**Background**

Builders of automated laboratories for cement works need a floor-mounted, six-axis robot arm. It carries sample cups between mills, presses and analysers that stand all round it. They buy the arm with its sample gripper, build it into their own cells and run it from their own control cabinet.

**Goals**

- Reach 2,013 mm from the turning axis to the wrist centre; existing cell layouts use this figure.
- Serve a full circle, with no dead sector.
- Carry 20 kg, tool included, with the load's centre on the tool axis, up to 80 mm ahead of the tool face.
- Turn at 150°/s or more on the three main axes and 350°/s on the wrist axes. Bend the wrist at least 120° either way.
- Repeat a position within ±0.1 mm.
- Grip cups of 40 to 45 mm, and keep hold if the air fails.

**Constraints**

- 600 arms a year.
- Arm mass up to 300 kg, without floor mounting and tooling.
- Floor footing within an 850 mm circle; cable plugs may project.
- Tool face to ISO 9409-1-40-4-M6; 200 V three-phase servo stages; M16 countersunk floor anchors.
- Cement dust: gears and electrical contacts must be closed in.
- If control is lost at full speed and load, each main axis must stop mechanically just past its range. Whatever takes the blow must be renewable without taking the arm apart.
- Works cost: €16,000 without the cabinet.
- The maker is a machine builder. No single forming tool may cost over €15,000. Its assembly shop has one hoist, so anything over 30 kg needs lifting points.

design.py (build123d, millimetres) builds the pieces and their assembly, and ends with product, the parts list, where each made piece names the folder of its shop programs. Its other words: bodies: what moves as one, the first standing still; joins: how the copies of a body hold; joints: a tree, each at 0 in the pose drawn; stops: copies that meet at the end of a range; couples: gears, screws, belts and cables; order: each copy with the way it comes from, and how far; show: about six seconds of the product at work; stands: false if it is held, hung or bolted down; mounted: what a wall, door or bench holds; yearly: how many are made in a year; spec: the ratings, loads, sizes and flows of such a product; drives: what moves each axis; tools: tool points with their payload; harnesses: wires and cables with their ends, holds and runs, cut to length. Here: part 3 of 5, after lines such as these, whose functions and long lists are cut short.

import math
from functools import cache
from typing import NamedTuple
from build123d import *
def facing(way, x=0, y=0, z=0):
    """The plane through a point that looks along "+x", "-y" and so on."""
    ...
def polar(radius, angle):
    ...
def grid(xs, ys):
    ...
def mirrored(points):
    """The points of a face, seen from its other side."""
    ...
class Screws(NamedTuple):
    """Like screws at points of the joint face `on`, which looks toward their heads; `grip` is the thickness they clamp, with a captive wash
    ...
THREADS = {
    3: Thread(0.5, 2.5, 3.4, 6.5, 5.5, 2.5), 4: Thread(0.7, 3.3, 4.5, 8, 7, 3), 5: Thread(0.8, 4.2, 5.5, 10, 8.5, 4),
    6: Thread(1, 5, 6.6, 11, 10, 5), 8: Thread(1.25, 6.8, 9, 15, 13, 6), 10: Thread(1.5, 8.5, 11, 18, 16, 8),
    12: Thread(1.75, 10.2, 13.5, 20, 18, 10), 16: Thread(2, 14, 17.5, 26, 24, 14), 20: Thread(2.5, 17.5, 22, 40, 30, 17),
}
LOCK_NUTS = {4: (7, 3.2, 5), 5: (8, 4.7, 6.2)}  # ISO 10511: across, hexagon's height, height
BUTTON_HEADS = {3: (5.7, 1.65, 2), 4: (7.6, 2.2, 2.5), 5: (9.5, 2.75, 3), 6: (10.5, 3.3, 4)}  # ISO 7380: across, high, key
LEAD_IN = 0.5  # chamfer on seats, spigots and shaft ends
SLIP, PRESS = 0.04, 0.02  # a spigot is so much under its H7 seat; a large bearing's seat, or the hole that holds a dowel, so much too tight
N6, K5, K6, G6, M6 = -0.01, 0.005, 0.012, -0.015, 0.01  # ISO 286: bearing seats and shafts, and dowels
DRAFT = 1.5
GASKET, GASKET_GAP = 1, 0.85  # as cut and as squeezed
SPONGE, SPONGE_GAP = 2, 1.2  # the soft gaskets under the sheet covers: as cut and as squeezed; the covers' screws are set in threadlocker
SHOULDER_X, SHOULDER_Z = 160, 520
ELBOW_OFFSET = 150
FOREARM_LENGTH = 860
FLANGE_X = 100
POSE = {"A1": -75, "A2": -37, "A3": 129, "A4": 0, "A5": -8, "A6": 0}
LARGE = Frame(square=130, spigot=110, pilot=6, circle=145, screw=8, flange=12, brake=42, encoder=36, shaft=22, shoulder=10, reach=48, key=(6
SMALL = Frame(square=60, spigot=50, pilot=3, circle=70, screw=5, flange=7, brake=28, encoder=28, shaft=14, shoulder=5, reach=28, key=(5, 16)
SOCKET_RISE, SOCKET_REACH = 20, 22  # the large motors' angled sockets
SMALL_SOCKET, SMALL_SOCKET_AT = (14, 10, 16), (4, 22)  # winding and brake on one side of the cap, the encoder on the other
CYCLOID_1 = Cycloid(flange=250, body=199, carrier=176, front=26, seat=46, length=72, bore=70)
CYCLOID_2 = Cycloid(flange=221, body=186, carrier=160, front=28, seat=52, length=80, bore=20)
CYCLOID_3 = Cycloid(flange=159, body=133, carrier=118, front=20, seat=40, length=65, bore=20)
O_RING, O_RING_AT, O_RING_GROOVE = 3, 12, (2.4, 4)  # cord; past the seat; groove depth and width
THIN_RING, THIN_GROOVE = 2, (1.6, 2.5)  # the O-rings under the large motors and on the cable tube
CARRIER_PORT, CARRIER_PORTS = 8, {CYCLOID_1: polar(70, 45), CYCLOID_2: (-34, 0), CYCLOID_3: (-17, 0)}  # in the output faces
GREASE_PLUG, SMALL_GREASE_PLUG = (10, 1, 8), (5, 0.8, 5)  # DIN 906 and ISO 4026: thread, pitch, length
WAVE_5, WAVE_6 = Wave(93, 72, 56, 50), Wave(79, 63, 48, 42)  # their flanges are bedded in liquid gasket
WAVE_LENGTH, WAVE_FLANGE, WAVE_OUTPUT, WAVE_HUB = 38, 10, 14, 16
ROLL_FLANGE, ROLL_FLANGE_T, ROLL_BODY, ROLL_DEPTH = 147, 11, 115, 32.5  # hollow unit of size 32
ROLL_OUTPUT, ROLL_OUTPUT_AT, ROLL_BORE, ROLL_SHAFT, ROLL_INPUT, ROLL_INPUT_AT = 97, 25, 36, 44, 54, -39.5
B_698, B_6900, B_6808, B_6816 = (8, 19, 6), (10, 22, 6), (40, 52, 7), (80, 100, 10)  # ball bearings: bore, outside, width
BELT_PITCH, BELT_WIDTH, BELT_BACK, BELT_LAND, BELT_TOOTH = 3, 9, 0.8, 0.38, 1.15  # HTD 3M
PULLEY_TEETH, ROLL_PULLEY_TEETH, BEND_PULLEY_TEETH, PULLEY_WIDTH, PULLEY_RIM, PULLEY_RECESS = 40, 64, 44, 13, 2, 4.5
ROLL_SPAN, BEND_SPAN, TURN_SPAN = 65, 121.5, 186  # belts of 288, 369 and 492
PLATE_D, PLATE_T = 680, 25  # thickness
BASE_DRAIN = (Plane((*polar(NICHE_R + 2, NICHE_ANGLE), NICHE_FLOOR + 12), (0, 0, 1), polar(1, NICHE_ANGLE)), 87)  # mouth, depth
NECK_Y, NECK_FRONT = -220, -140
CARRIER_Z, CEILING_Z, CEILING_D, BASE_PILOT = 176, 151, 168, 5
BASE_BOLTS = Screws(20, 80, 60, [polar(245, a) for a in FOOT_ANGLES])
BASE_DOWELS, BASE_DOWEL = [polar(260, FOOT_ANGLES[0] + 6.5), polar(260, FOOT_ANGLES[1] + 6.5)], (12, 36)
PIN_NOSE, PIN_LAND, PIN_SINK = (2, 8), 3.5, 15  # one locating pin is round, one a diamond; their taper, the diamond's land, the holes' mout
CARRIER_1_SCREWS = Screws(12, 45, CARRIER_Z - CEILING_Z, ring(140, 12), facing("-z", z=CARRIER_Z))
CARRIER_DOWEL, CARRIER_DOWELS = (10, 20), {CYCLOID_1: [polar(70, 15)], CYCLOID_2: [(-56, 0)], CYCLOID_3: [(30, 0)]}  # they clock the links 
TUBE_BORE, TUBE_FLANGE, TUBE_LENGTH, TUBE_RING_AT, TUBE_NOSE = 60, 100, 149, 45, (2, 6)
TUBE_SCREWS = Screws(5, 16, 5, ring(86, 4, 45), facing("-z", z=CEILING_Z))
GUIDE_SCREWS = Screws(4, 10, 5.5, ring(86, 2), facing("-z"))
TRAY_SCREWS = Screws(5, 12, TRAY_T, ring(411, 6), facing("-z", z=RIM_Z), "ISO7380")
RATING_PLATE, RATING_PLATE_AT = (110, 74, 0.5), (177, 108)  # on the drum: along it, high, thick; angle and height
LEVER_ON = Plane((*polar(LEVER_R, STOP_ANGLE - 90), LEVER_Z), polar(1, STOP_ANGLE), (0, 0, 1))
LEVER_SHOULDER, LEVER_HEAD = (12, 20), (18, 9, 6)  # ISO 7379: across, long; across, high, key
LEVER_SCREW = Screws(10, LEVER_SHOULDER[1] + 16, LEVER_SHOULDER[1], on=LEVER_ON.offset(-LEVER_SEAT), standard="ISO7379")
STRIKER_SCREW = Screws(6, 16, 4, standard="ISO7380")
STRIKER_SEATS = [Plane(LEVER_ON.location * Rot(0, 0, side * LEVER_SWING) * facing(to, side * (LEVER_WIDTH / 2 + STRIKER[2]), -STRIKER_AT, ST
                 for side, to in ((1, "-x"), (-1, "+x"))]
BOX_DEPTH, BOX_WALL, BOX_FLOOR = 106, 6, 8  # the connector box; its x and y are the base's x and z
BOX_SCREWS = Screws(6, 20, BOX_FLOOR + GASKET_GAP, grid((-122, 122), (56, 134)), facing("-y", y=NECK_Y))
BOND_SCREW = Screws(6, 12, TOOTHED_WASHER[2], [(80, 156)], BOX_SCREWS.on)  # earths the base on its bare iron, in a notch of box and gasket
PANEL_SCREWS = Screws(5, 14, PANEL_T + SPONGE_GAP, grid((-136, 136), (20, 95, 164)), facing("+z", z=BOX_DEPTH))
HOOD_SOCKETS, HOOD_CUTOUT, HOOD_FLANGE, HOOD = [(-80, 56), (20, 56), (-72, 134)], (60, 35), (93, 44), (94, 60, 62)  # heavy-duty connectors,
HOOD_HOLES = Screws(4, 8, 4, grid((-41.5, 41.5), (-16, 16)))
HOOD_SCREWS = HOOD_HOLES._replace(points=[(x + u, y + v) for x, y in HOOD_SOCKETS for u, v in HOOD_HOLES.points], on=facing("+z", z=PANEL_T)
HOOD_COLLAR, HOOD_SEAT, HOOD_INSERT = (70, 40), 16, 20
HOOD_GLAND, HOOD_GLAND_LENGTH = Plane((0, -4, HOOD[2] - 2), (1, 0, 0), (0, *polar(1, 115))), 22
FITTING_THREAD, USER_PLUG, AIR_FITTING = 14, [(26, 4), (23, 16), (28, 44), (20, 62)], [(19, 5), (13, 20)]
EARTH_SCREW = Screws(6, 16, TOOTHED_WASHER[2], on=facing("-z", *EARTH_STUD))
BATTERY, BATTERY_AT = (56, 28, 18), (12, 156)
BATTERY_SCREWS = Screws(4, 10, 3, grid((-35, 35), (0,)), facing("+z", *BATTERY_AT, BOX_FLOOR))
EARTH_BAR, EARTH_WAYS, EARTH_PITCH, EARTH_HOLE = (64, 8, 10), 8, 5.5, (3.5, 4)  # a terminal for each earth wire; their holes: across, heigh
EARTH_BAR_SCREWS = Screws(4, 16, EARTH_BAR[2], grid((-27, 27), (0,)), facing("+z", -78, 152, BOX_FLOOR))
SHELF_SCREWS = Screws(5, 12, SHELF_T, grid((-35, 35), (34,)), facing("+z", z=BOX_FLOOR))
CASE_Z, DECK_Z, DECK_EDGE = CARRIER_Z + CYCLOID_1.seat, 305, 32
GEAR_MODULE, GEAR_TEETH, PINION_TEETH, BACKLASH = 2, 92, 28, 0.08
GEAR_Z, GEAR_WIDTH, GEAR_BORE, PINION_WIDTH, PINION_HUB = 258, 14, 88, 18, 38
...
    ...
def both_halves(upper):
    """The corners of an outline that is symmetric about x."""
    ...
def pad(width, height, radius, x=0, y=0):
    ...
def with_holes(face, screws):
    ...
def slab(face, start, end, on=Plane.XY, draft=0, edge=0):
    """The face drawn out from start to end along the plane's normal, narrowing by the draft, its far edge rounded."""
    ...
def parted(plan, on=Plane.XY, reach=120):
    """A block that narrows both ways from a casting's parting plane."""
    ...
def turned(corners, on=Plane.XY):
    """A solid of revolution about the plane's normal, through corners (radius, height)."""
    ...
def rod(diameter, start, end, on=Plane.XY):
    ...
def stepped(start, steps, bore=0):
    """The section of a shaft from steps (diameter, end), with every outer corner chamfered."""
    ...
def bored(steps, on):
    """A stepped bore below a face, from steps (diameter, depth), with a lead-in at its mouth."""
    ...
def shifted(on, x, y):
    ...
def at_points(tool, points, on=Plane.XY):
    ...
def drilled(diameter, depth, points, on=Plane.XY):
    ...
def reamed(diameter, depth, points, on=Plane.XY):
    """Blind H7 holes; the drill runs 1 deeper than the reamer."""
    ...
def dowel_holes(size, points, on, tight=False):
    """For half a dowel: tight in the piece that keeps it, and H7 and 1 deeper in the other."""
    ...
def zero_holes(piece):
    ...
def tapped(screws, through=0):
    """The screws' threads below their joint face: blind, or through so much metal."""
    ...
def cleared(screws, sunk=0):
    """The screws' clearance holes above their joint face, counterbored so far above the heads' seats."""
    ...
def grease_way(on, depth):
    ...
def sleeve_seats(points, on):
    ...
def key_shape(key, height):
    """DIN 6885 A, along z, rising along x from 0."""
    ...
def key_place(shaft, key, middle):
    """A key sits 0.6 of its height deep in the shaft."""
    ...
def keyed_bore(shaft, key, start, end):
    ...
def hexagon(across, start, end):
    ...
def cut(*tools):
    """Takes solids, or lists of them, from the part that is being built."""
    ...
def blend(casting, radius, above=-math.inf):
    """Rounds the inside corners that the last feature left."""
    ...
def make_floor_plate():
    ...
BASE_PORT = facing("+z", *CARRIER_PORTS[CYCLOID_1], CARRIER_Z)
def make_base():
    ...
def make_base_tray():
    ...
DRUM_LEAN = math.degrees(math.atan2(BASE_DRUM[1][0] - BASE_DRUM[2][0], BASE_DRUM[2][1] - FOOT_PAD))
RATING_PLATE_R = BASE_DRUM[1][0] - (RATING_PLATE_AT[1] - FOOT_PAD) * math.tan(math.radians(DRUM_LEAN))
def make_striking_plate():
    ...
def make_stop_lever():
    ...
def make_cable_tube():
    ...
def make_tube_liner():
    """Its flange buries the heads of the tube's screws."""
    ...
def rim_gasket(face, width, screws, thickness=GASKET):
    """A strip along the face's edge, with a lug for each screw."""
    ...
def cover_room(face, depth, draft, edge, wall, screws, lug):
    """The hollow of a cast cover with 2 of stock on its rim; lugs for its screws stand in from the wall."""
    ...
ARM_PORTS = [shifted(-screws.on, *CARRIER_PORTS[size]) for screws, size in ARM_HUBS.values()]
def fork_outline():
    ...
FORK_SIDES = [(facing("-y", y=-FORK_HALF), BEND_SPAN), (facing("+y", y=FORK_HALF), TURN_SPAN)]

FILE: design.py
def wrist_cover_body():
    with BuildPart() as body:
        add(slab(fork_outline(), -2, COVER_DEPTH, draft=2 * DRAFT, edge=COVER_ROUND))
        add(turned([(0, COVER_DEPTH - 1), (COVER_DISC + 4, COVER_DEPTH - 1), (COVER_DISC - 2, COVER_DEPTH + COVER_RISE, 6), (0, COVER_DEPTH + COVER_RISE)]))
        blend(body, 5)
        add(slab(pad(110, 22, 10, -82), COVER_DEPTH - 1, COVER_DEPTH + COVER_RISE - 1, draft=30))
        blend(body, 3)
    return body.part


def wrist_cover_room():
    with BuildPart() as room:
        add(cover_room(fork_outline(), COVER_DEPTH, 2 * DRAFT, COVER_ROUND, COVER_WALL, COVER_SCREWS, 14))
        add(turned([(0, COVER_DEPTH - 5), (COVER_DISC - 1, COVER_DEPTH - 5), (COVER_DISC - 6, COVER_DEPTH + 1, 4), (0, COVER_DEPTH + 1)]))
    return room.part


def make_wrist_cover():
    with BuildPart() as cover:
        add(wrist_cover_body())
        cut(wrist_cover_room(), rod(600, -5, 0), cleared(COVER_SCREWS.at(Plane.XY.offset(-GASKET_GAP)), sunk=20))
        cut(tapped(HOLDER_SCREW.at(COVER_HOLDER), through=COVER_RISE + COVER_WALL))
    return cover.part


def make_wrist_gasket():
    return rim_gasket(fork_outline(), COVER_WALL + 1, COVER_SCREWS)


BODY_BORES = [
    (facing("-y", y=-BODY_HALF), [(WAVE_5.body + 2, BODY_HALF + OUTPUT_5_Y - 3), (WAVE_5.output, BODY_HALF + OUTPUT_5_Y)]),
    (facing("+y", y=BODY_HALF), [(B_6808[1] - PRESS, B_6808[2] + 1), (BODY_ROOM, BODY_HALF - OUTPUT_5_Y - BODY_WEB)]),
    (CASE_6_SCREWS.on, [(WAVE_6.cup + 8, 2), (B_6900[1] + N6, BODY_NOSE - MITRE_BACK), (19, 24)]),
]
# The mitre gears and both wrist reducers share one fill of semi-fluid grease. It is pumped in at the bearing cap and at the tool flange, passes
# each reducer and its open tail bearing, and leaves the gears' room by the lower plug; the rear plug fills and vents that room
BODY_GREASE = [(facing(way, *(Vector(facing(way).z_dir) * (BODY_R - 0.5))), BODY_R - BODY_ROOM / 2 + 2) for way in ("-x", "-z")]
WEB_PORT, NOSE_PORT, NOSE_PORTS = 8, (4, 28), grid((0,), (-16, 16))  # from the reducers to the gears' room: across; across and deep


def wrist_body_casting():
    with BuildPart() as body:
        add(rod(2 * BODY_R, -BODY_HALF - 4, BODY_HALF + 4, Plane.XZ))
        add(rod(WAVE_6.flange, 0, BODY_R + 3, Plane.YZ))
        add(parted(pad(2 * (BODY_R + 1.5), 2 * (BODY_HALF + 3), 0)), mode=Mode.INTERSECT)
    return body.part


def make_wrist_body():
    with BuildPart() as body:
        add(wrist_body_casting())
        for face, steps in BODY_BORES:
            cut(rod(140, 0, 10, face), bored(steps, face))
        cut(cleared(OUTPUT_5_SCREWS), tapped(CASE_6_SCREWS), zero_holes("Wrist body"))
        cut([grease_way(*way) for way in BODY_GREASE], rod(WEB_PORT, 0, BODY_WEB, OUTPUT_5_SCREWS.on), drilled(*NOSE_PORT, NOSE_PORTS, CASE_6_SCREWS.on))
    return body.part


CAP_SEAT = PULLEY_Y - FORK_HALF - WAVE_FLANGE
CAP_BORES = [(WAVE_5.cup + 8, 2), (B_6900[1] + N6, CAP_SEAT), (19, CAP_SEAT + 1.5)]
CAP_PORT = Screws(SMALL_GREASE_PLUG[0], CAP_T - CAP_BORES[0][1], 0, on=facing("+z", -24, 0, CAP_T))  # between the belt's runs


def cap_section():
    return stepped(0, [(WAVE_5.flange, CAP_T), (36, CAP_SEAT + 1.5)])


def make_bearing_cap():
    with BuildPart() as cap:
        add(turned(cap_section()))
        cut(bored(CAP_BORES, facing("-z")), cleared(CASE_5_SCREWS.at(Plane.XY.offset(-WAVE_FLANGE))), tapped(CAP_PORT, through=CAP_PORT.length))
    return cap.part


JOURNAL_END = BODY_HALF - 1 - B_6808[2]
# The inner bearing takes the mitre gear's thrust on its shoulder; the outer one slides in its seat, and a wave spring preloads the pair.
JOURNAL_BORES = [(facing("-z", z=JOURNAL_END), [(B_6900[1] + N6, MITRE_BACK + B_6900[2] - JOURNAL_END), (19, PULLEY_Y - JOURNAL_END)]),
                 (facing("+z", z=PULLEY_Y), [(B_6900[1] - G6, B_6900[2] + WAVE_SPRING[3])])]


def journal_section():
    """It slides into its bearing, whose outer ring is tight in the wrist body."""
    return stepped(JOURNAL_END, [(B_6808[0] + G6, BODY_HALF - 1), (B_6808[0] + 3, FORK_GAP), (JOURNAL_PILOT - SLIP, FORK_HALF), (JOURNAL_FLANGE, FORK_HALF + CAP_T), (34, PULLEY_Y)])


def make_wrist_journal():
    with BuildPart() as journal:
        add(turned(journal_section()))
        cut([bored(steps, face) for face, steps in JOURNAL_BORES], cleared(JOURNAL_SCREWS.at(Plane.XY.offset(FORK_HALF))))
    return journal.part


# Both kinds of wrist shaft start at z = 0 with the seat of a pulley or mitre gear and a 6900 bearing.
COLLAR_AT = SHAFT_SEAT + B_6900[2]
INPUT_STEPS = [(SHAFT_D, COLLAR_AT), (SHAFT_COLLAR, COLLAR_AT + 2), (SHAFT_D + K5, COLLAR_AT + 2 + WAVE_LENGTH - WAVE_OUTPUT), (B_698[0] + K5, COLLAR_AT + 2 + WAVE_LENGTH - WAVE_OUTPUT + B_698[2])]
INPUT_KEYS = (SHAFT_SEAT / 2 + 0.5, COLLAR_AT + 2 + WAVE_HUB / 2)
CROSS_LENGTH = PULLEY_Y - MITRE_BACK + 2 * SHAFT_SEAT
CROSS_STEPS = [(SHAFT_D, COLLAR_AT), (SHAFT_COLLAR, CROSS_LENGTH - COLLAR_AT), (SHAFT_D, CROSS_LENGTH)]
CROSS_KEYS = (INPUT_KEYS[0], CROSS_LENGTH - INPUT_KEYS[0])


def wrist_shaft(steps, keys, ends):
    with BuildPart() as shaft:
        add(turned(stepped(0, steps)))
        cut([key_shape(SHAFT_KEY, 5).moved(key_place(SHAFT_D, SHAFT_KEY, z)) for z in keys], *[tapped(SHAFT_END_SCREW.at(end)) for end in ends])
    return shaft.part


def make_input_shaft():
    return wrist_shaft(INPUT_STEPS, INPUT_KEYS, [facing("-z")])


def make_cross_shaft():
    return wrist_shaft(CROSS_STEPS, CROSS_KEYS, [facing("-z"), facing("+z", z=CROSS_LENGTH)])


# Each wave generator is held between its shaft's collar and a spacer against the tail bearing's inner ring. The bearing spacer on axis 5,
# and the tool flange's pilot on axis 6, back that bearing's outer ring.
GENERATOR_SPACER = (SHAFT_D + 0.1, SHAFT_COLLAR, WAVE_LENGTH - WAVE_OUTPUT - WAVE_HUB)  # bore, outside, length
SPACER_BORE, SPACER_LENGTH = 16, WAVE_OUTPUT - B_698[2] - 0.1
FLANGE_T = FLANGE_X - OUTPUT_6_X
RECESS_DEPTH = 6
FLANGE_PORT = Screws(SMALL_GREASE_PLUG[0], SMALL_GREASE_PLUG[2], 0, on=Plane.XY.offset(FLANGE_T - RECESS_DEPTH))


def spacer_section():
    return stepped(0, [(B_698[1] - 0.15, SPACER_LENGTH)], SPACER_BORE)


def make_bearing_spacer():
    with BuildPart() as spacer:
        add(turned(spacer_section()))
    return spacer.part


def make_generator_spacer():
    bore, outside, length = GENERATOR_SPACER
    with BuildPart() as spacer:
        add(rod(outside, 0, length))
        cut(rod(bore, 0, length))
    return spacer.part


def tool_flange_section():
    return stepped(-SPACER_LENGTH, [(B_698[1] + N6 - SLIP, 0), (TOOL_SPIGOT, FLANGE_T)])


def make_tool_flange():
    face = Plane.XY.offset(FLANGE_T)
    with BuildPart() as flange:
        add(turned(tool_flange_section()))
        cut(bored([(TOOL_RECESS, RECESS_DEPTH)], face), tapped(TOOL_SCREWS.at(face), through=FLANGE_T))
        cut(tapped(FLANGE_PORT), rod(THREADS[FLANGE_PORT.m].drill, -SPACER_LENGTH, FLANGE_T))
        cut(reamed(DOWEL[0], DOWEL[1] / 2, [TOOL_DOWEL], face), cleared(FLANGE_SCREWS, sunk=FLANGE_T))
        cut(drilled(SPACER_BORE, 1, [(0, 0)], facing("-z", z=-SPACER_LENGTH)), zero_holes("Tool flange"))
    return flange.part


# ================================================================ gripper
BEAM_SEAM = BEAM_FLANGE_T + BEAM_NECK


def beam_flange_section():
    diameter, wall = BEAM_TUBE
    *corners, (neck, _), _, shoulder, edge, tip, bore = stepped(
        -4, [(TOOL_RECESS - SLIP, 0), (BEAM_FLANGE, BEAM_FLANGE_T), (diameter, BEAM_SEAM), (diameter - 2 * wall - 0.1, BEAM_SEAM + BEAM_SPIGOT)], BEAM_BORE)
    return [*corners, (neck, BEAM_SEAM), shoulder, edge, tip, bore]


def make_beam_flange():
    with BuildPart() as flange:
        add(turned(beam_flange_section()))
        cut(cleared(TOOL_SCREWS), at_points(rod(DOWEL[0] - PRESS, 0, BEAM_FLANGE_T), [TOOL_DOWEL]))
    return flange.part


BEAM_TUBE_LENGTH = BEAM_LENGTH - 2 * BEAM_SEAM


def make_beam_tube():
    diameter, wall = BEAM_TUBE
    with BuildPart() as tube:
        add(rod(diameter, 0, BEAM_TUBE_LENGTH))
        cut(rod(diameter - 2 * wall, 0, BEAM_TUBE_LENGTH))
    return tube.part


def mount_outline():
    across, high, _ = MOUNT
    return outline([(-across / 2, -high / 2, 6), (across / 2, -high / 2, 6), (across / 2, high / 2, 6), (across / 2 - 12, MOUNT_TOP, 6), (6, MOUNT_TOP, 6), (-across / 2, high / 2, 6)])


def make_gripper_mount():
    back, front = facing("-z"), Plane.XY.offset(MOUNT[2])
    with BuildPart() as mount:
        add(slab(mount_outline(), 0, MOUNT[2]))
        cut(bored([(TOOL_RECESS, 5)], back), tapped(TOOL_SCREWS.at(back), through=MOUNT[2]), at_points(rod(DOWEL[0], 0, MOUNT[2]), [TOOL_DOWEL]))
        cut(cleared(GRIPPER_SCREWS.at(-front), sunk=MOUNT[2]), tapped(HOLDER_SCREW.at(MOUNT_HOLDER), through=MOUNT[2]), sleeve_seats(GRIPPER_SLEEVES, front))
    return mount.part


def sole_outline():
    return pad(GRIPPER[0], GRIPPER[2] - 2, 4, 0, GRIPPER[2] / 2)


def make_gripper_sole():
    with BuildPart() as sole:
        add(slab(with_holes(sole_outline(), SOLE_SCREWS), 0, SOLE_T))
    return sole.part


def make_finger():
    """The two vees centre a sample cup of 37 to 47 between the fingers; the ends of the four pins take rims of 42 to 59."""
    wide, high, long = FINGER
    with BuildPart() as finger:
        add(slab(pad(high, long, 2, 0, long / 2 + 2), JAW_X, JAW_X + wide, Plane.YZ))
        cut(cleared(FINGER_SCREWS, sunk=wide), [rod(FINGER_PIN[0] - PRESS, -high, high, facing("+y", JAW_X + wide / 2, 0, z)) for z in FINGER_PINS])
        cut(slab(outline([(JAW_X, VEE_AT - VEE_WIDTH / 2), (JAW_X + VEE_DEPTH, VEE_AT), (JAW_X, VEE_AT + VEE_WIDTH / 2)]), -high, high, Plane.XZ))
        cut(sleeve_seats(mirrored(FINGER_SCREWS.points), -FINGER_SCREWS.on))
    return finger.part


# ================================================================ bought: motors
def motor_section(frame):
    """Square, with the corners cleared for the screws."""
    a, b = frame.square / 2, frame.circle / math.sqrt(2) - frame.square / 2 - 0.8 * THREADS[frame.screw].head
    return outline([(x * sx, y * sy) for sx, sy in ((1, 1), (-1, 1), (-1, -1), (1, -1)) for x, y in ((a, b), (b, a))[::sx * sy]])


def motor_stator(frame, length):
    corner = 0.1 * frame.square
    with BuildPart() as stator:
        add(slab(pad(frame.square, frame.square, corner + 2), -frame.flange, 0))
        add(slab(motor_section(frame), -length, -frame.flange))
        add(turned(stepped(-1, [(frame.spigot - SLIP, frame.pilot)])))
        cut(rod(frame.shaft + 3.1, -length, frame.pilot), rod(frame.square / 2 + 1, 5 - length, -frame.flange))
        cut(cleared(LARGE_MOTOR_SCREWS if frame is LARGE else SMALL_MOTOR_SCREWS))
    return stator.part


def motor_key_place(frame):
    return key_place(frame.shaft, frame.key, (frame.shoulder + frame.reach) / 2)


def rotor_thread(frame):
    return Screws(frame.end_screw, 2 * frame.end_screw + 2, 0, on=Plane.XY.offset(frame.reach))


def motor_rotor(frame, length):
    journal = frame.shaft + 3
    with BuildPart() as rotor:
        add(turned(stepped(-length - frame.brake - 8, [(journal, 5.2 - length), (frame.square / 2, -frame.flange - 0.2), (journal, frame.shoulder), (frame.shaft, frame.reach)])))
        cut(key_shape(frame.key, 10).moved(motor_key_place(frame)), tapped(rotor_thread(frame)))
    return rotor.part


def angled_socket(diameter, z):
    """A round socket on an elbow, looking along +x."""
    side = LARGE.square / 2
    return [slab(pad(diameter + 3, diameter + 3, 3), side - 12, side + SOCKET_RISE + diameter / 2 + 2, facing("+y", z=z), edge=2),
            rod(diameter, 0, SOCKET_REACH, facing("+x", 0, side + SOCKET_RISE, z))]


def motor_brake(frame):
    with BuildPart() as brake:
        add(slab(motor_section(frame), -frame.brake, 0))
        if frame is LARGE:
            add(angled_socket(23, -frame.brake / 2))
        cut(rod(frame.shaft + 3.1, -frame.brake, 0))
    return brake.part


def motor_encoder(frame):
    radius, (long, high, wide), (x, y) = 0.45 * frame.square, SMALL_SOCKET, SMALL_SOCKET_AT
    with BuildPart() as encoder:
        add(turned([(0, 0), (radius, 0), (radius - 1, -frame.encoder, 4), (0, -frame.encoder)]))
        if frame is LARGE:
            add(angled_socket(17, -frame.encoder / 2))
        else:
            for side in (-1, 1):
                cut(slab(pad(frame.square, 2 * high, 0, 0, side * (y + high / 2)), -frame.encoder, 0))
                add(slab(pad(long, high, 0, x + long / 2, side * y), -(frame.encoder + wide) / 2, -(frame.encoder - wide) / 2))
        cut(rod(frame.shaft + 4, -9, 0))
    return encoder.part


def make_key(key):
    with BuildPart() as part:
        add(key_shape(key, key[0]))
    return part.part


# ================================================================ bought: reducers, belts and gears
def cycloid_case(size, screws):
    """The pin ring, with the outer races of the main bearings."""
    body, flange, bore = (size.body - SLIP) / 2, size.flange / 2, size.carrier / 2 + 0.05
    deep, wide = O_RING_GROOVE
    middle = size.seat + O_RING_AT
    with BuildPart() as case:
        add(turned([(bore, 8), (body, 8), (body, size.front), (flange - 1, size.front), (flange, size.front + 1), (flange, size.seat), (body, size.seat),
                    (body, middle - wide / 2), (body - deep, middle - wide / 2), (body - deep, middle + wide / 2), (body, middle + wide / 2),
                    (body, size.length - 1), (body - 1, size.length), (bore, size.length), (bore, size.seat), (bore - 6, size.seat), (bore - 6, size.front), (bore, size.front)]))
        cut(cleared(screws.at(facing("-z", z=size.seat))))
    return case.part


def cycloid_carrier(size, screws):
    """The output carrier, with the room of its cranks and discs."""
    outside = size.carrier - SLIP
    rear = [(SUN_D + 0.1, SUN_DEPTH + 0.2), (size.bore, size.length)] if size is CYCLOID_1 else [(INPUT_HUB + 4, 20), (size.bore, size.length - 8)]
    with BuildPart() as carrier:
        add(turned(stepped(0, [(outside, size.front - 0.1), (outside - 12, size.seat + 0.1), (outside, size.length)])))
        cut(bored(rear, Plane.XY.offset(size.length)), tapped(screws.at(facing("-z"))), dowel_holes(CARRIER_DOWEL, CARRIER_DOWELS[size], facing("-z"), tight=True))
        cut(at_points(rod(CARRIER_PORT, 0, size.length), [CARRIER_PORTS[size]]))  # the grease's way through cranks and discs
    return carrier.part


SUN_THREADS = GEAR_SCREWS.at(Plane.XY.offset(GEAR_Z - CARRIER_Z))

def make_sun_sleeve():
    """Its bearing is tight on it, and slides into the turret."""
    seat, bearing = GEAR_Z - CARRIER_Z, SUN_BEARING_Z - CARRIER_Z
    steps = [(SUN_D, seat - 9), (124, seat), (GEAR_BORE - SLIP, bearing - 2), (86, bearing), (B_6816[0] + K6, bearing + B_6816[2])]
    with BuildPart() as sleeve:
        add(turned(stepped(CYCLOID_1.length - SUN_DEPTH, steps, CYCLOID_1.bore + 2)))
        cut(tapped(SUN_THREADS, through=9))
    return sleeve.part


def input_gear(screw):
    tip = LARGE.reach + screw.grip
    with BuildPart() as gear:
        add(turned(stepped(LARGE.shoulder, [(INPUT_HUB, LARGE.reach + 8), (CYCLOID_2.bore - 0.1, tip)], THREADS[screw.m].clearance)))
        cut(keyed_bore(LARGE.shaft, LARGE.key, 0, LARGE.reach + 1))
    return gear.part


def o_ring(middle, cord):
    with BuildPart() as part:
        Torus(middle / 2, cord / 2)
    return part.part


def case_ring(size):
    return o_ring(size.body - SLIP - O_RING_GROOVE[0], O_RING)


def make_roll_case():
    with BuildPart() as case:
        add(turned(stepped(-ROLL_DEPTH, [(ROLL_BODY - SLIP, 0), (ROLL_FLANGE, ROLL_FLANGE_T), (ROLL_BODY, ROLL_OUTPUT_AT - 5)], ROLL_SHAFT + 0.1)))
        cut(turned(stepped(2, [(ROLL_OUTPUT + 8.1, 14.1), (ROLL_OUTPUT + 0.1, ROLL_OUTPUT_AT)])), cleared(ROLL_SCREWS))
    return case.part


ROLL_OUTPUT_THREADS = DRUM_SCREWS.at(Plane.XY.offset(ROLL_OUTPUT_AT))


def make_roll_output():
    with BuildPart() as output:
        add(turned(stepped(2.1, [(ROLL_OUTPUT + 8, 14), (ROLL_OUTPUT - SLIP, ROLL_OUTPUT_AT)], ROLL_SHAFT + 6)))
        cut(tapped(ROLL_OUTPUT_THREADS))
    return output.part


def make_roll_input():
    with BuildPart() as shaft:
        add(turned(stepped(ROLL_INPUT_AT, [(ROLL_INPUT - SLIP, -ROLL_DEPTH - 0.1), (ROLL_SHAFT, 2.1), (ROLL_SHAFT + 5, ROLL_OUTPUT_AT - 2)], ROLL_BORE)))
        cut(tapped(ROLL_PULLEY_SCREWS, through=6))
    return shaft.part


def wave_case(size, screws):
    """The circular spline and the outer ring of the output bearing; the input face is z = 0."""
    with BuildPart() as case:
        add(turned(stepped(-1.8, [(size.cup + 8 - SLIP, 0), (size.flange, WAVE_FLANGE), (size.body - SLIP, WAVE_LENGTH - 4)], size.cup + 0.2)))
        cut(turned(stepped(WAVE_FLANGE, [(size.output + 0.1, 24.9), (size.output + 6.1, 31.1), (size.output + 0.1, WAVE_LENGTH)])), cleared(screws.at(Plane.XY)))
    return case.part


def wave_output(size, screws):
    """The flexspline on the inner ring of the output bearing."""
    web, face = WAVE_LENGTH - WAVE_OUTPUT, Plane.XY.offset(WAVE_LENGTH)
    with BuildPart() as output:
        add(turned(stepped(0, [(size.cup, web - 1), (size.output - SLIP, 25), (size.output + 6, 31), (size.output - SLIP, WAVE_LENGTH)])))
        cut(rod(size.cup - 1.6, 0, web - 1), bored([(B_698[1] + N6, WAVE_OUTPUT), (B_698[1] - 2.5, WAVE_OUTPUT + 2)], face), tapped(screws.at(face)))
    return output.part


def wave_generator(size):
    with BuildPart() as cam:
        add(turned(stepped(0, [(18, 1), (size.cup - 1.7, 9), (20, WAVE_HUB)])))
        cut(keyed_bore(SHAFT_D, SHAFT_KEY, 0, WAVE_HUB))
    return cam.part


def pitch_radius(teeth):
    return teeth * BELT_PITCH / (2 * math.pi)


def pulley_teeth(teeth):
    tip = pitch_radius(teeth) - BELT_LAND
    gap = ((-1.1, 0), (-0.6, BELT_TOOTH + 0.1), (0.6, BELT_TOOTH + 0.1), (1.1, 0))
    return outline([polar(tip - depth, 360 * k / teeth + math.degrees(along / tip)) for k in range(teeth) for along, depth in gap])


def pulley(shaft, key, hub_d, hub, teeth=PULLEY_TEETH, flanged=False):
    """Only the motors' pulleys have flanges, so that each belt slides onto its driven pulley from the side."""
    end, flange = hub + PULLEY_WIDTH, 2 * round(pitch_radius(teeth) + PULLEY_RIM)
    with BuildPart() as wheel:
        add([rod(hub_d, 0, hub), slab(pulley_teeth(teeth), hub, end)])
        if flanged:
            add([rod(flange, hub, hub + 1), rod(flange, end - 1, end)])
        cut(keyed_bore(shaft, key, 0, end), rod(22, end - PULLEY_RECESS, end))
    return wheel.part


def make_roll_pulley():
    back = ROLL_INPUT_AT - ROLL_PULLEY_SCREWS.grip
    with BuildPart() as wheel:
        add(slab(pulley_teeth(ROLL_PULLEY_TEETH), back, ROLL_INPUT_AT + 3))
        cut(rod(ROLL_BORE, back, 0), rod(ROLL_INPUT, ROLL_INPUT_AT, 0), cleared(ROLL_PULLEY_SCREWS))
    return wheel.part


def belt_lay(span, teeth):
    """Pitch radii, lean and length of the straight runs, for a belt from a motor's pulley at the origin to one at x = span."""
    r1, r2 = pitch_radius(PULLEY_TEETH), pitch_radius(teeth)
    lean = math.asin((r1 - r2) / span)
    return r1, r2, lean, span * math.cos(lean)


def pulley_phases(span, teeth):
    """How far the two pulleys are turned when their grooves take the belt's teeth."""
    _, r2, lean, run = belt_lay(span, teeth)
    return Rot(0, 0, 90 - math.degrees(lean)), Rot(0, 0, (90 + math.degrees(run / r2 - lean)) % (360 / teeth))


def belt(span, teeth=PULLEY_TEETH):
    r1, r2, lean, run = belt_lay(span, teeth)
    wrap = r2 * (math.pi - 2 * lean)

    def point(along, out):
        if along < run:
            return (r1 + out) * math.sin(lean) + along * math.cos(lean), (r1 + out) * math.cos(lean) - along * math.sin(lean)
        if along < run + wrap:
            x, y = polar(r2 + out, 90 - math.degrees(lean + (along - run) / r2))
            return span + x, y
        if along < 2 * run + wrap:
            x, y = point(2 * run + wrap - along, out)
            return x, -y
        return polar(r1 + out, math.degrees(lean - (along - 2 * run - wrap) / r1) - 90)

    count = round((2 * run + wrap + r1 * (math.pi + 2 * lean)) / BELT_PITCH)
    tooth = ((-1, 0), (-0.5, BELT_TOOTH), (0.5, BELT_TOOTH), (1, 0))
    a, b, c, d = (point(along, BELT_BACK) for along in (0, run, run + wrap, 2 * run + wrap))
    with BuildPart() as part:
        with BuildSketch():
            with BuildLine():
                Line(a, b)
                ThreePointArc(b, (span + r2 + BELT_BACK, 0), c)
                Line(c, d)
                ThreePointArc(d, (-r1 - BELT_BACK, 0), a)
            make_face()
            add(outline([point(k * BELT_PITCH + along, -BELT_LAND - depth) for k in range(count) for along, depth in tooth]), mode=Mode.SUBTRACT)
        extrude(amount=BELT_WIDTH / 2, both=True)
    return part.part


def make_mitre_gear():
    """The apex of its pitch cone is the origin."""
    m, radius = MITRE_MODULE, MITRE_MODULE * MITRE_TEETH / 2
    small = 1 - MITRE_FACE / (radius * math.sqrt(2))
    flank = ((0.88 * m, -1.5 * m), (0.86 * m, -0.6 * m), (0.72 * m, 0), (0.3 * m, m))

    def cone(height, size):
        return size * (radius + height / math.sqrt(2)), size * (radius - height / math.sqrt(2))

    def section(size):
        return Wire.make_polygon([(cone(h, size)[0], side * w * size, cone(h, size)[1]) for side in (1, -1) for w, h in flank[::side]])

    tooth, root = Solid.make_loft([section(1), section(small)], ruled=True), -1.25 * m
    with BuildPart() as gear:
        add(turned([(0, 13), cone(-2 * m, small - 0.01), cone(root, small - 0.01), cone(root, 1.01), (11, 20), (8.5, 20), (8.5, MITRE_BACK), (0, MITRE_BACK)]))
        with PolarLocations(0, MITRE_TEETH):
            add(tooth)
        cut(keyed_bore(SHAFT_D, SHAFT_KEY, 0, MITRE_BACK), rod(13.6, 0, MITRE_BACK - SHAFT_SEAT - 0.5))
    return gear.part


# ================================================================ bought: bearings, seals and fasteners
def inner_ring(size):
    bore, outside, width = size
    with BuildPart() as part:
        add(rod(bore + 0.32 * (outside - bore), 0, width))
        with Locations((0, 0, width / 2)):
            Torus((bore + outside) / 4, 0.13 * (outside - bore) + 0.03, mode=Mode.SUBTRACT)
        cut(rod(bore, 0, width))
    return part.part


def outer_ring(size):
    """With the path of its balls."""
    bore, outside, width = size
    with BuildPart() as part:
        add(rod(outside, 0, width))
        cut(rod(bore + 0.68 * (outside - bore), 0, width))
        with Locations((0, 0, width / 2)):
            Torus((bore + outside) / 4, 0.13 * (outside - bore))
    return part.part


def make_tube_seal():
    shaft, outside, width = TUBE_SEAL
    r, rim = shaft / 2, outside / 2
    with BuildPart() as seal:
        add(turned([(r + 2, width), (rim - 0.7, width), (rim, width - 1), (rim, 0), (rim - 2.5, 0), (rim - 2.5, width - 3), (r + 3.5, width - 3), (r + 3.5, 1), (r + 2, 1), (r - 0.2, 3), (r + 2, width - 3)]))
    return seal.part


@cache
def screw(standard, m, length, captive=()):
    across, high, key = BUTTON_HEADS[m] if standard == "ISO7380" else LEVER_HEAD if standard == "ISO7379" else (THREADS[m].head, m, THREADS[m].key)
    crown = [(across / 2, 0.15 * high), (0.42 * across, 0.55 * high), (0.22 * across, high)] if standard == "ISO7380" else [(across / 2, 0.9 * high), (0.45 * across, high)]
    tip = min(0.12 * m, 0.6)
    with BuildPart() as part:
        add(turned([(0, -length), (m / 2 - tip, -length), (m / 2, tip - length), (m / 2, 0), (across / 2, 0), *crown, (0, high)]))
        if standard == "ISO7379":
            add(rod(LEVER_SHOULDER[0] - 0.06, -LEVER_SCREW.grip, 0))
        if captive:
            add(rod(captive[0], -captive[1], 0))
        cut(hexagon(key, 0.45 * high, high))
    return part.part


def washer(bore, outside, thickness):
    with BuildPart() as part:
        add(rod(outside, 0, thickness))
        cut(rod(bore, 0, thickness))
    return part.part


def nut(thread, across, high):
    with BuildPart() as part:
        add(hexagon(across, 0, high))
        cut(rod(thread, 0, high))
    return part.part


def lock_nut(thread):
    across, hexagon_high, high = LOCK_NUTS[thread]
    with BuildPart() as part:
        add([hexagon(across, 0, hexagon_high), rod(across - 0.5, 0, high)])
        cut(rod(thread, 0, high))
    return part.part


def dowel(diameter, length):
    with BuildPart() as part:
        add(turned(stepped(0, [(diameter + M6, length)])))
    return part.part


def locating_pin(diamond=False):
    """Tight in the floor plate, whose top is z = 0; the diamond bears on two lands, along y."""
    (diameter, length), (taper, nose) = BASE_DOWEL, PIN_NOSE
    shank, head, start = (diameter + M6) / 2, (diameter + G6) / 2, 2 - PLATE_T
    top = start + length
    with BuildPart() as pin:
        add(turned([(0, 0), (head, 0), (head, top - nose), (head - taper, top), (0, top)]))
        if diamond:
            add(slab(outline(both_halves([(head - 1, 0), (PIN_LAND / 2, head), (-PIN_LAND / 2, head), (1 - head, 0)])), 0, top), mode=Mode.INTERSECT)
        add(turned([(0, start), (shank - LEAD_IN, start), (shank, start + LEAD_IN), (shank, 0), (0, 0)]))
    return pin.part


def standoff(m, length):
    """Hexagonal, with a stud below z = 0 and a thread in its top."""
    with BuildPart() as part:
        add([hexagon(m + 3, 0, length), rod(m, -STUD, 0)])
        cut(rod(m, length - 10, length))
    return part.part


def grease_plug(size):
    thread, _, length = size
    with BuildPart() as plug:
        add(turned(stepped(-length, [(thread, 0)])))
        cut(hexagon(thread / 2, -length / 2, 0))
    return plug.part


def make_stop_screw():
    """Its point is the origin."""
    thread, length, point = STOP_SCREW
    with BuildPart() as part:
        add(turned(stepped(0, [(point, thread / 2), (thread, length)])))
        cut(hexagon(thread / 2, length - 3.5, length))
    return part.part


def make_centring_sleeve():
    bore, outside, length = SLEEVE
    with BuildPart() as sleeve:
        add(turned(stepped(-length / 2, [(outside, length / 2)], bore)))
    return sleeve.part


def make_wave_spring():
    """Three waves, 0.1 into the shoulder and into the bearing's outer ring."""
    bore, outside, thick, high = WAVE_SPRING
    sections = []
    for angle in range(20, 361, 10):
        low = (high - thick) / 2 + ((high - thick) / 2 + 0.1) * math.sin(math.radians(3 * angle))
        sections.append(Wire.make_polygon([(*polar(d / 2, angle), low + z) for d, z in ((bore, 0), (outside, 0), (outside, thick), (bore, thick))]))
    with BuildPart() as spring:
        add(Solid.make_loft(sections))
    return spring.part


def buffer(size):
    """Its screws bear on the steel plate, at the bottom of two wells."""
    with BuildPart() as block:
        add(slab(pad(size.wide, size.high, 2), 0, size.long, edge=1))
        cut(cleared(size.screws, sunk=size.long))
    return block.part


def stop_sleeve(stop):
    """Stretched over its pin."""
    with BuildPart() as sleeve:
        add(turned(stepped(0, [(stop.sleeve, stop.free)], stop.pin - 1)))
    return sleeve.part


def rubber_plug(hole):
    with BuildPart() as plug:
        add(turned(stepped(-5, [(hole + 0.8, 0)])))
        cut(rod(max(hole - 4, 2), -5, -1.5))
    return plug.part


# ================================================================ bought: electrics and air
def grommet(hole, wall, bore=0):
    """In a wall below z = 0."""
    r = hole / 2
    with BuildPart() as part:
        add(turned([(bore / 2, -wall - 2), (r + 1.5, -wall - 2), (r + 1.5, -wall), (r, -wall), (r, 0), (r + 2.5, 0), (r + 2.5, 2.5, 2), (bore / 2, 2.5)]))
    return part.part


def make_case_bush():
    seat, hole, length = CASE_BUSH
    with BuildPart() as bush:
        add(turned(stepped(-length, [(seat + 1, 0), (seat + 4, 2)], hole)))
    return bush.part


def clip_centre(bundle):
    return bundle / 2 + 8, 0, bundle / 2 + CLIP_BAND


def p_clip(bundle):
    loop = facing("+y", *clip_centre(bundle))
    with BuildPart() as clip:
        add([slab(pad(loop.origin.X + 6, CLIP_WIDTH, 0, loop.origin.X / 2 - 3), 0, CLIP_SCREW.grip), rod(bundle + 2 * CLIP_BAND, -CLIP_WIDTH / 2, CLIP_WIDTH / 2, loop)])
        cut(rod(bundle, -CLIP_WIDTH, CLIP_WIDTH, loop), cleared(CLIP_SCREW))
    return clip.part


def make_hose_holder():
    """A hinged ring with two rounded mouths."""
    (bore, width, wall), (rib, rib_width), reach = HOLDER, HOLDER_RIB, HOLDER_EYE.origin.X
    section = both_halves([(rib / 2, rib_width / 2), (bore / 2, rib_width / 2), (bore / 2, width / 2, wall - 0.5), (bore / 2 + wall, width / 2)])
    with BuildPart() as holder:
        add(slab(pad(reach + 6, CLIP_WIDTH, 0, reach / 2 - 3), 0, HOLDER_SCREW.grip))
        cut(rod(bore + wall, -width, width, HOLDER_EYE), cleared(HOLDER_SCREW))
        add(turned(section, HOLDER_EYE))
    return holder.part


def make_hood_socket():
    with BuildPart() as socket:
        add([slab(pad(*HOOD_FLANGE, 4), 0, HOOD_SCREWS.grip), slab(pad(*HOOD_COLLAR, 4), 0, HOOD_SEAT), slab(pad(HOOD_CUTOUT[0] - 3, HOOD_CUTOUT[1] - 2, 2), -HOOD_INSERT, 0)])
        cut(cleared(HOOD_HOLES))
    return socket.part


def hood(height, gland):
    with BuildPart() as part:
        add(slab(pad(*HOOD[:2], 14), HOOD_SEAT - 7, height, draft=6, edge=7))
        if gland:
            add([hexagon(30, -12, 6).moved(HOOD_GLAND.location), turned([(0, 0), (13, 0), (13, HOOD_GLAND_LENGTH, 4), (0, HOOD_GLAND_LENGTH)], HOOD_GLAND)])
        cut(slab(pad(*HOOD_COLLAR, 4), 0, HOOD_SEAT))
    return part.part


def panel_fitting(thread, steps, bore=0):
    """A round fitting whose thread passes a sheet below z = 0."""
    with BuildPart() as part:
        add(turned(stepped(-FITTING_THREAD, [(thread, 0), *steps], bore)))
    return part.part


def make_lamp_lens():
    with BuildPart() as lens:
        add(turned([(0, 0), (LAMP[0] / 2 - 2, 0), (LAMP[0] / 2 - 2, 12, 7), (0, 12)]))
    return lens.part


def make_battery():
    with BuildPart() as pack:
        add([slab(pad(*BATTERY[:2], 3), 0, BATTERY[2], edge=2), slab(pad(BATTERY[0] + 26, 14, 3), 0, BATTERY_SCREWS.grip)])
        cut(cleared(BATTERY_SCREWS.at(Plane.XY)))
    return pack.part


def make_earth_bar():
    (long, wide, high), (hole, rise) = EARTH_BAR, EARTH_HOLE
    ways = [((k - (EARTH_WAYS - 1) / 2) * EARTH_PITCH, 0) for k in range(EARTH_WAYS)]
    with BuildPart() as bar:
        add([slab(pad(long, wide, 0), 0, high), *at_points(rod(EARTH_PITCH - 1, high, high + 3), ways)])
        cut(cleared(EARTH_BAR_SCREWS.at(Plane.XY)), at_points(rod(hole, -wide, wide), ways, facing("+y", z=rise)))
    return bar.part


def make_valve_terminal():
    (head, wide, tall), (block, _, high) = VALVE_HEAD, VALVE_BLOCK
    with BuildPart() as terminal:
        add(slab(pad(head + block, wide + 22, 4, (block - head) / 2), 0, VALVE_SCREWS.grip))
        add(slab(pad(head, wide, 4, -head / 2), 0, tall, edge=3))
        add([slab(pad(block - 4, wide / 4 - 1.5, 1, block / 2 - 2, (k - 1.5) * wide / 4), 0, high) for k in range(4)])
        add(at_points(rod(VALVE_PORT[0], high, high + VALVE_PORT[1]), VALVE_PORTS))
        cut(cleared(VALVE_SCREWS))
    return terminal.part


def make_gripper_body():
    wide, high, long = GRIPPER
    with BuildPart() as body:
        add(slab(pad(wide, high, 4), 0, long, edge=1))
        add(slab(pad(SWITCH_RAIL[0], 2 * SWITCH_RAIL[1], 2, 0, high / 2), long - 2 - SWITCH_RAIL[2], long - 2))
        cut(slab(pad(2 * JAW_SLIDE, 30.1, 0), long - JAW_GUIDE, long - 3.95), slab(pad(2 * JAW_X + 2, FINGER[1] + 0.1, 0), long - 4, long), tapped(GRIPPER_SCREWS))
        cut(tapped(SOLE_SCREWS, through=SOLE_SCREWS.thread_depth), sleeve_seats(mirrored(GRIPPER_SLEEVES), GRIPPER_SCREWS.on))
    return body.part


def make_gripper_jaw():
    """Jaw and guide bar with its rack; z = 0 is the gripper's face."""
    inner, rack = JAW_STROKE + 1, JAW_STROKE - JAW_SLIDE
    with BuildPart() as jaw:
        add(slab(pad(JAW_X - inner, FINGER[1], 0, (JAW_X + inner) / 2), -4, 32))
        add(slab(pad(JAW_SLIDE - inner, 30, 0, (JAW_SLIDE + inner) / 2), -15, -4))
        add(slab(pad(JAW_SLIDE - inner, 14.5, 0, (JAW_SLIDE + inner) / 2, 7.75), -16, -15))
        add(slab(pad(JAW_SLIDE - rack, 14.5, 0, (JAW_SLIDE + rack) / 2, 7.75), 0.05 - JAW_GUIDE, -16))
        cut(tapped(FINGER_SCREWS, through=JAW_X - inner), sleeve_seats(FINGER_SCREWS.points, FINGER_SCREWS.on))
    return jaw.part


# ================================================================ where the pieces stand
BOX = BASE * facing("-y", y=NECK_Y - GASKET_GAP).location
PANEL = BOX * Pos(0, 0, BOX_DEPTH + SPONGE_GAP)
LEVER = BASE * LEVER_ON.location
STRIKER_PLACES = [BASE * seat.location for seat in STRIKER_SEATS]
CASE = TURRET * facing("-y", y=CASE_Y).location
BOARD_PLACE = CASE * BOARD_SCREWS.on.location
SUN = TURRET * Rot(0, 0, MOTOR_1_ANGLE)
REDUCER_2 = TURRET * facing("+y", SHOULDER_X, OUTPUT_2_Y, SHOULDER_Z).location
REDUCER_3 = ELBOW * facing("+y", y=OUTPUT_3_Y).location
REDUCER_4 = ELBOW * facing("+x", ROLL_X, 0, ELBOW_OFFSET).location
REDUCER_5 = facing("+y", y=-FORK_HALF - WAVE_FLANGE).location
REDUCER_6 = WRIST * CASE_6_SCREWS.on.location
BULKHEAD = ELBOW * BULKHEAD_SCREWS.on.location
REAR_COVER = ELBOW * Plane((ELBOW_REAR - GASKET_GAP, 0, 0), (0, -1, 0), (-1, 0, 0)).location
VALVES = ELBOW * Pos(*VALVES_AT, VALVE_SHELF_Z)
ROLL = FORK * facing("+x", -FOREARM_LENGTH).location
COVERS = [FORK * side.offset(GASKET_GAP).location for side, _ in FORK_SIDES]
UNDER_GASKET = Pos(0, 0, -(GASKET + GASKET_GAP) / 2)
UNDER_SPONGE = Pos(0, 0, -(SPONGE + SPONGE_GAP) / 2)
MOUNT_PLACE = TOOL * Pos(0, 0, BEAM_LENGTH)
JAWS = [MOUNT_PLACE * Pos(0, 0, MOUNT[2] + GRIPPER[2]) * Rot(0, 0, turn) for turn in (0, 180)]

MOTORS = {
    1: TURRET * (-MOTOR_1_FACE).location * Rot(0, 0, -90),
    2: TURRET * (-MOTOR_2_FACE).location * Rot(0, 0, 180),
    3: ELBOW * (-MOTOR_3_FACE).location,
    4: ELBOW * Plane((ELBOW_FRONT - SADDLE_T - MOTOR_PLATE_T, 0, ELBOW_OFFSET + ROLL_SPAN), (0, 0, 1), (1, 0, 0)).location,
    **{axis: FORK * shifted(side, -span, 0).location for axis, (side, span) in zip((5, 6), FORK_SIDES)},
}
ROTORS = {
    **MOTORS,
    1: MOTORS[1] * Rot(0, 0, 180 - MOTOR_1_ANGLE + 180 / PINION_TEETH),
    4: MOTORS[4] * pulley_phases(ROLL_SPAN, ROLL_PULLEY_TEETH)[0],
    5: MOTORS[5] * pulley_phases(BEND_SPAN, BEND_PULLEY_TEETH)[0],
}
ROLL_PULLEY = REDUCER_4 * Rot(0, 0, -90) * pulley_phases(ROLL_SPAN, ROLL_PULLEY_TEETH)[1]
FLIP = Rot(180, 0, 0)
BEND_PULLEY = FORK * facing("-y", y=-PULLEY_Y).location * pulley_phases(BEND_SPAN, BEND_PULLEY_TEETH)[1]
MITRES = [FORK * facing("+y").location, WRIST * facing("+x").location * Rot(0, 0, 180 / MITRE_TEETH + POSE["A5"])]
BEND_SHAFT = BEND_PULLEY * Pos(0, 0, SHAFT_SEAT) * FLIP
CROSS_SHAFT, TURN_SHAFT = (mitre * Pos(0, 0, MITRE_BACK - SHAFT_SEAT) for mitre in MITRES)
SHAFT_ENDS = [BEND_SHAFT * FLIP, TURN_SHAFT * FLIP, CROSS_SHAFT * FLIP, CROSS_SHAFT * Pos(0, 0, CROSS_LENGTH)]
SHAFT_BEARINGS = [end * FLIP * Pos(0, 0, SHAFT_SEAT) for end in SHAFT_ENDS]
TAIL_BEARINGS = [shaft * Pos(0, 0, INPUT_STEPS[2][1]) for shaft in (BEND_SHAFT, TURN_SHAFT)]
STOP_PLACE = TURRET * STOP_1.on.location
STOP_SCREW_PLACE = TURRET * STOP_SCREW_FACE.offset((STOP_GROOVE[0] - STOP_1.pin) / 2 - STOP_WALL).location
BUFFER_PLACES = {axis: [ARM * seat.location for seat in buffers.seats] for axis, buffers in BUFFERS.items()}
GREASE_FRAMES = [link * on.location for link, ways in ((TURRET, TURRET_GREASE), (ELBOW, ELBOW_GREASE), (BASE, [BASE_DRAIN]), (ARM, ARM_GREASE), (WRIST, BODY_GREASE)) for on, _ in ways]
SMALL_GREASE_FRAMES = [FORK * REDUCER_5 * FLIP * CAP_PORT.on.offset(SMALL_GREASE_PLUG[2] - CAP_PORT.length).location, TOOL * Pos(0, 0, -RECESS_DEPTH)]
PORTS = [BASE * BASE_PORT.location, *(ARM * on.location for on in ARM_PORTS)]
TUBE_LINER = BASE * Pos(0, 0, CEILING_Z - TUBE_SCREWS.grip)
RATING_PLACE = BASE * Rot(0, 0, RATING_PLATE_AT[0]) * facing("+x", RATING_PLATE_R, 0, RATING_PLATE_AT[1]).location * Rot(-DRUM_LEAN, 0, 0)
CLAMPS = [TURRET * DECK_CLAMP.location, *(ARM * on.location for on in ARM_CLAMPS), ELBOW * ELBOW_CLAMP.location]
LOCATING_PINS = [BASE * Plane((x, y, 0), Vector(BASE_DOWELS[1]) - Vector(BASE_DOWELS[0]), (0, 0, 1)).location for x, y in BASE_DOWELS]
CARRIER_PINS = [link * screws.on.location * Pos(*CARRIER_DOWELS[size][0])
                for link, screws, size in ((BASE, CARRIER_1_SCREWS, CYCLOID_1), (ARM, CARRIER_2_SCREWS, CYCLOID_2), (ARM, CARRIER_3_SCREWS, CYCLOID_3))]

DOWELS = [*(BULKHEAD * Pos(x, y) for x, y in BULKHEAD_DOWELS), TOOL * Pos(*TOOL_DOWEL), MOUNT_PLACE * Pos(*TOOL_DOWEL),
          ROLL * Pos(*DRUM_DOWEL[0], DRUM_FRONT), ROLL * Pos(*FORK_DOWEL[0], TUBE_FRONT)]
EARTH_POINTS = [link * screws.on.location * Pos(*screws.points[0]) for link, screws in (
    (PANEL, EARTH_SCREW), (BASE, BOND_SCREW), (ARM, ARM_EARTH_SCREW), (TURRET, TURRET_EARTH_SCREW), (FORK, FORK_EARTH_SCREW))]
EARTH_BARS = [BOX * EARTH_BAR_SCREWS.on.location, ELBOW * ELBOW_BAR_SCREWS.on.location]
BRACKET = ELBOW * BRACKET_SCREWS.on.location
HOLDERS = {"Wrist": COVERS[1] * COVER_HOLDER.location, "Tool": MOUNT_PLACE * MOUNT_HOLDER.location}
GRIPPER_PLACE = MOUNT_PLACE * Pos(0, 0, MOUNT[2])
SLEEVES = [*(GRIPPER_PLACE * Pos(*point) for point in GRIPPER_SLEEVES), *(jaw * FINGER_SCREWS.on.location * Pos(*point) for jaw in JAWS for point in FINGER_SCREWS.points)]
CLIPS = {name: (bundle, body, carrier * on.location) for name, body, carrier, (bundle, on) in (
    ("Main clip", "base", BOX, SHELF_CLIPS[0]), ("Supply clip", "base", BOX, SHELF_CLIPS[1]), ("Case clip", "turret", CASE, CASE_CLIP),
    ("Main anchor clip", "turret", TURRET, ANCHOR_CLIPS[0]), ("Supply anchor clip", "turret", TURRET, ANCHOR_CLIPS[1]),
    ("Shoulder clip", "turret", TURRET, SHOULDER_CLIP), ("Rim clip", "turret", TURRET, RIM_CLIP),
    ("Roll clip", "elbow", ELBOW, ROLL_CLIP), ("Valve clip", "elbow", ELBOW, VALVE_CLIP), ("Side clip", "elbow", ELBOW, SIDE_CLIP))}

# Each set of screws: its pattern, the body that it moves with, and the frames in which the pattern lies.
FASTENERS = {
    "Base bolt": (BASE_BOLTS, "base", BASE),
    "Carrier 1 screw": (CARRIER_1_SCREWS, "base", BASE),
    "Cable tube screw": (TUBE_SCREWS, "base", BASE),
    "Tube liner screw": (GUIDE_SCREWS, "base", TUBE_LINER),
    "Base tray screw": (TRAY_SCREWS, "base", BASE),
    "Lever screw": (LEVER_SCREW, "base", BASE),
    "Striking plate screw": (STRIKER_SCREW, "base", *STRIKER_PLACES),
    "Box screw": (BOX_SCREWS, "base", BASE),
    "Bond screw": (BOND_SCREW, "base", BASE),
    "Panel screw": (PANEL_SCREWS, "base", BOX),
    "Socket screw": (HOOD_SCREWS, "base", PANEL),
    "Earth screw": (EARTH_SCREW, "base", PANEL),
    "Battery screw": (BATTERY_SCREWS, "base", BOX),
    "Earth bar screw": (EARTH_BAR_SCREWS, "base", BOX),
    "Shelf screw": (SHELF_SCREWS, "base", BOX),
    "Case 1 screw": (CASE_1_SCREWS, "turret", TURRET),
    "Centre gear screw": (GEAR_SCREWS, "centre gear", SUN),
    "Motor 1 screw": (LARGE_MOTOR_SCREWS, "turret", MOTORS[1]),
    "Pinion screw": (PINION_SCREW, "rotor 1", ROTORS[1]),
    "Case 2 screw": (CASE_2_SCREWS, "turret", TURRET),
    "Motor 2 screw": (LARGE_MOTOR_SCREWS, "turret", MOTORS[2]),
    "Input 2 screw": (INPUT_2_SCREW, "rotor 2", ROTORS[2]),
    "Anchor screw": (ANCHOR_SCREWS, "turret", TURRET),
    "Turret earth screw": (TURRET_EARTH_SCREW, "turret", TURRET),
    "Hood screw": (DOME_SCREWS, "turret", TURRET * Pos(0, 0, DECK_Z)),
    "Board case screw": (CASE_SCREWS, "turret", TURRET),
    "Lid screw": (CASE_LID_SCREWS, "turret", CASE),
    "Board screw": (BOARD_SCREWS, "turret", CASE),
    "Blanking screw": (CASE_BLANKS, "turret", CASE),
    "Deck clamp screw": (CLAMP_SCREWS, "turret", CLAMPS[0]),
    "Carrier 2 screw": (CARRIER_2_SCREWS, "lower arm", ARM),
    "Carrier 3 screw": (CARRIER_3_SCREWS, "lower arm", ARM),
    "Arm clamp screw": (CLAMP_SCREWS, "lower arm", *CLAMPS[1:3]),
    "Arm earth screw": (ARM_EARTH_SCREW, "lower arm", ARM),
    "Buffer 2 screw": (BUFFERS[2].screws, "lower arm", *BUFFER_PLACES[2]),
    "Buffer 3 screw": (BUFFERS[3].screws, "lower arm", *BUFFER_PLACES[3]),
    "Case 3 screw": (CASE_3_SCREWS, "elbow", ELBOW),
    "Motor 3 screw": (LARGE_MOTOR_SCREWS, "elbow", MOTORS[3]),
    "Input 3 screw": (INPUT_3_SCREW, "rotor 3", ROTORS[3]),
    "Elbow clamp screw": (CLAMP_SCREWS, "elbow", CLAMPS[3]),
    "Elbow bar screw": (ELBOW_BAR_SCREWS, "elbow", ELBOW),
    "Plug tray screw": (PLUG_TRAY_SCREWS, "elbow", ELBOW),
    "Rear cover screw": (REAR_SCREWS, "elbow", ELBOW),
    "Bulkhead screw": (BULKHEAD_SCREWS, "elbow", ELBOW),
    "Case 4 screw": (ROLL_SCREWS, "elbow", REDUCER_4),
    "Roll pulley screw": (ROLL_PULLEY_SCREWS, "roll input", ROLL_PULLEY),
    "Bracket screw": (BRACKET_SCREWS, "elbow", ELBOW),
    "Type plate screw": (TYPE_PLATE_SCREWS, "elbow", BRACKET),
    "Saddle screw": (SADDLE_SCREWS, "elbow", BULKHEAD),
    "Valve screw": (VALVE_SCREWS, "elbow", VALVES),
    "Lamp screw": (LAMP_SCREWS, "elbow", ELBOW),
    "Drum screw": (DRUM_SCREWS, "forearm", ROLL),
    "Liner screw": (LINER_SCREWS, "forearm", ROLL),
    "Forearm screw": (FOREARM_SCREWS, "forearm", ROLL),
    "Fork screw": (FORK_SCREWS, "forearm", FORK),
    "Fork earth screw": (FORK_EARTH_SCREW, "forearm", FORK),
    "Case 5 screw": (CASE_5_SCREWS, "forearm", FORK),
    "Journal screw": (JOURNAL_SCREWS, "forearm", FORK),
    "Wrist cover screw": (COVER_SCREWS, "forearm", *(FORK * side.location for side, _ in FORK_SIDES)),
    "Wrist holder screw": (HOLDER_SCREW, "forearm", HOLDERS["Wrist"]),
    "Tool holder screw": (HOLDER_SCREW, "tool", HOLDERS["Tool"]),
    "Output 5 screw": (OUTPUT_5_SCREWS, "wrist", WRIST),
    "Case 6 screw": (CASE_6_SCREWS, "wrist", WRIST),
    "Bend shaft screw": (SHAFT_END_SCREW, "bend shaft", SHAFT_ENDS[0]),
    "Turn shaft screw": (SHAFT_END_SCREW, "turn shaft", SHAFT_ENDS[1]),
    "Cross shaft screw": (SHAFT_END_SCREW, "cross shaft", *SHAFT_ENDS[2:]),
    "Flange screw": (FLANGE_SCREWS, "tool", TOOL * Pos(0, 0, -FLANGE_T)),
    "Beam screw": (TOOL_SCREWS, "tool", TOOL),
    "Mount screw": (TOOL_SCREWS, "tool", MOUNT_PLACE * FLIP),
    "Gripper screw": (GRIPPER_SCREWS, "tool", GRIPPER_PLACE),
    "Sole screw": (SOLE_SCREWS, "tool", GRIPPER_PLACE),
    "Left finger screw": (FINGER_SCREWS, "left jaw", JAWS[0]),
    "Right finger screw": (FINGER_SCREWS, "right jaw", JAWS[1]),
    **{f"{name} screw": ({"Valve clip": CLIP_BOLT, "Supply anchor clip": ANCHOR_BOLT}.get(name, CLIP_SCREW), body, place)
       for name, (_, body, place) in CLIPS.items() if name != "Main anchor clip"},
}
for axis, link in ((4, "elbow"), (5, "forearm"), (6, "forearm")):
    FASTENERS[f"Motor {axis} screw"] = (SMALL_MOTOR_SCREWS, link, MOTORS[axis])
    FASTENERS[f"Plate {axis} screw"] = (PLATE_SCREWS.at(facing("-z", z=MOTOR_PLATE_T)) if axis == 4 else PLATE_SCREWS, link, MOTORS[axis])
    FASTENERS[f"Pulley {axis} screw"] = (MOTOR_END_SCREW, f"rotor {axis}", ROTORS[axis] * Pos(0, 0, SMALL.reach))


def screw_places(name):
    pattern, _, *frames = FASTENERS[name]
    return [frame * pattern.on.location * Pos(x, y, pattern.grip) for frame in frames for x, y in pattern.points]


def screws_of(name):
    pattern = FASTENERS[name][0]
    return each(screw(pattern.standard, pattern.m, pattern.length, pattern.washer), screw_places(name))


def clip_of(name):
    bundle, _, place = CLIPS[name]
    return place * p_clip(bundle)


def gland_of(name):
    line, on = TOP_GLANDS[name]
    return ELBOW * on.location * panel_fitting(SMALL_GLAND_THREAD, SMALL_GLAND, line)


def each(piece, places, within=Location()):
    return [place * within * piece for place in places]


if __name__ == "__main__":
    large, small = (1, 2, 3), (4, 5, 6)
    assembly = Compound(children=[
        Location() * make_floor_plate(),  # Floor plate-1
        LOCATING_PINS[0] * locating_pin(),  # Base dowel-1
        LOCATING_PINS[1] * locating_pin(diamond=True),  # Diamond pin-1
        BASE * make_base(),  # Base-1
        LEVER * make_stop_lever(),  # Stop lever-1
        *each(make_striking_plate(), STRIKER_PLACES),  # Striking plate
        BASE * Pos(0, 0, CEILING_Z) * make_cable_tube(),  # Cable tube-1
        BASE * Pos(0, 0, CEILING_Z + TUBE_RING_AT) * o_ring(CYCLOID_1.bore - THIN_GROOVE[0], THIN_RING),  # Tube O-ring-1
        TUBE_LINER * make_tube_liner(),  # Tube liner-1
        BASE * TRAY_SCREWS.on.location * make_base_tray(),  # Base tray-1
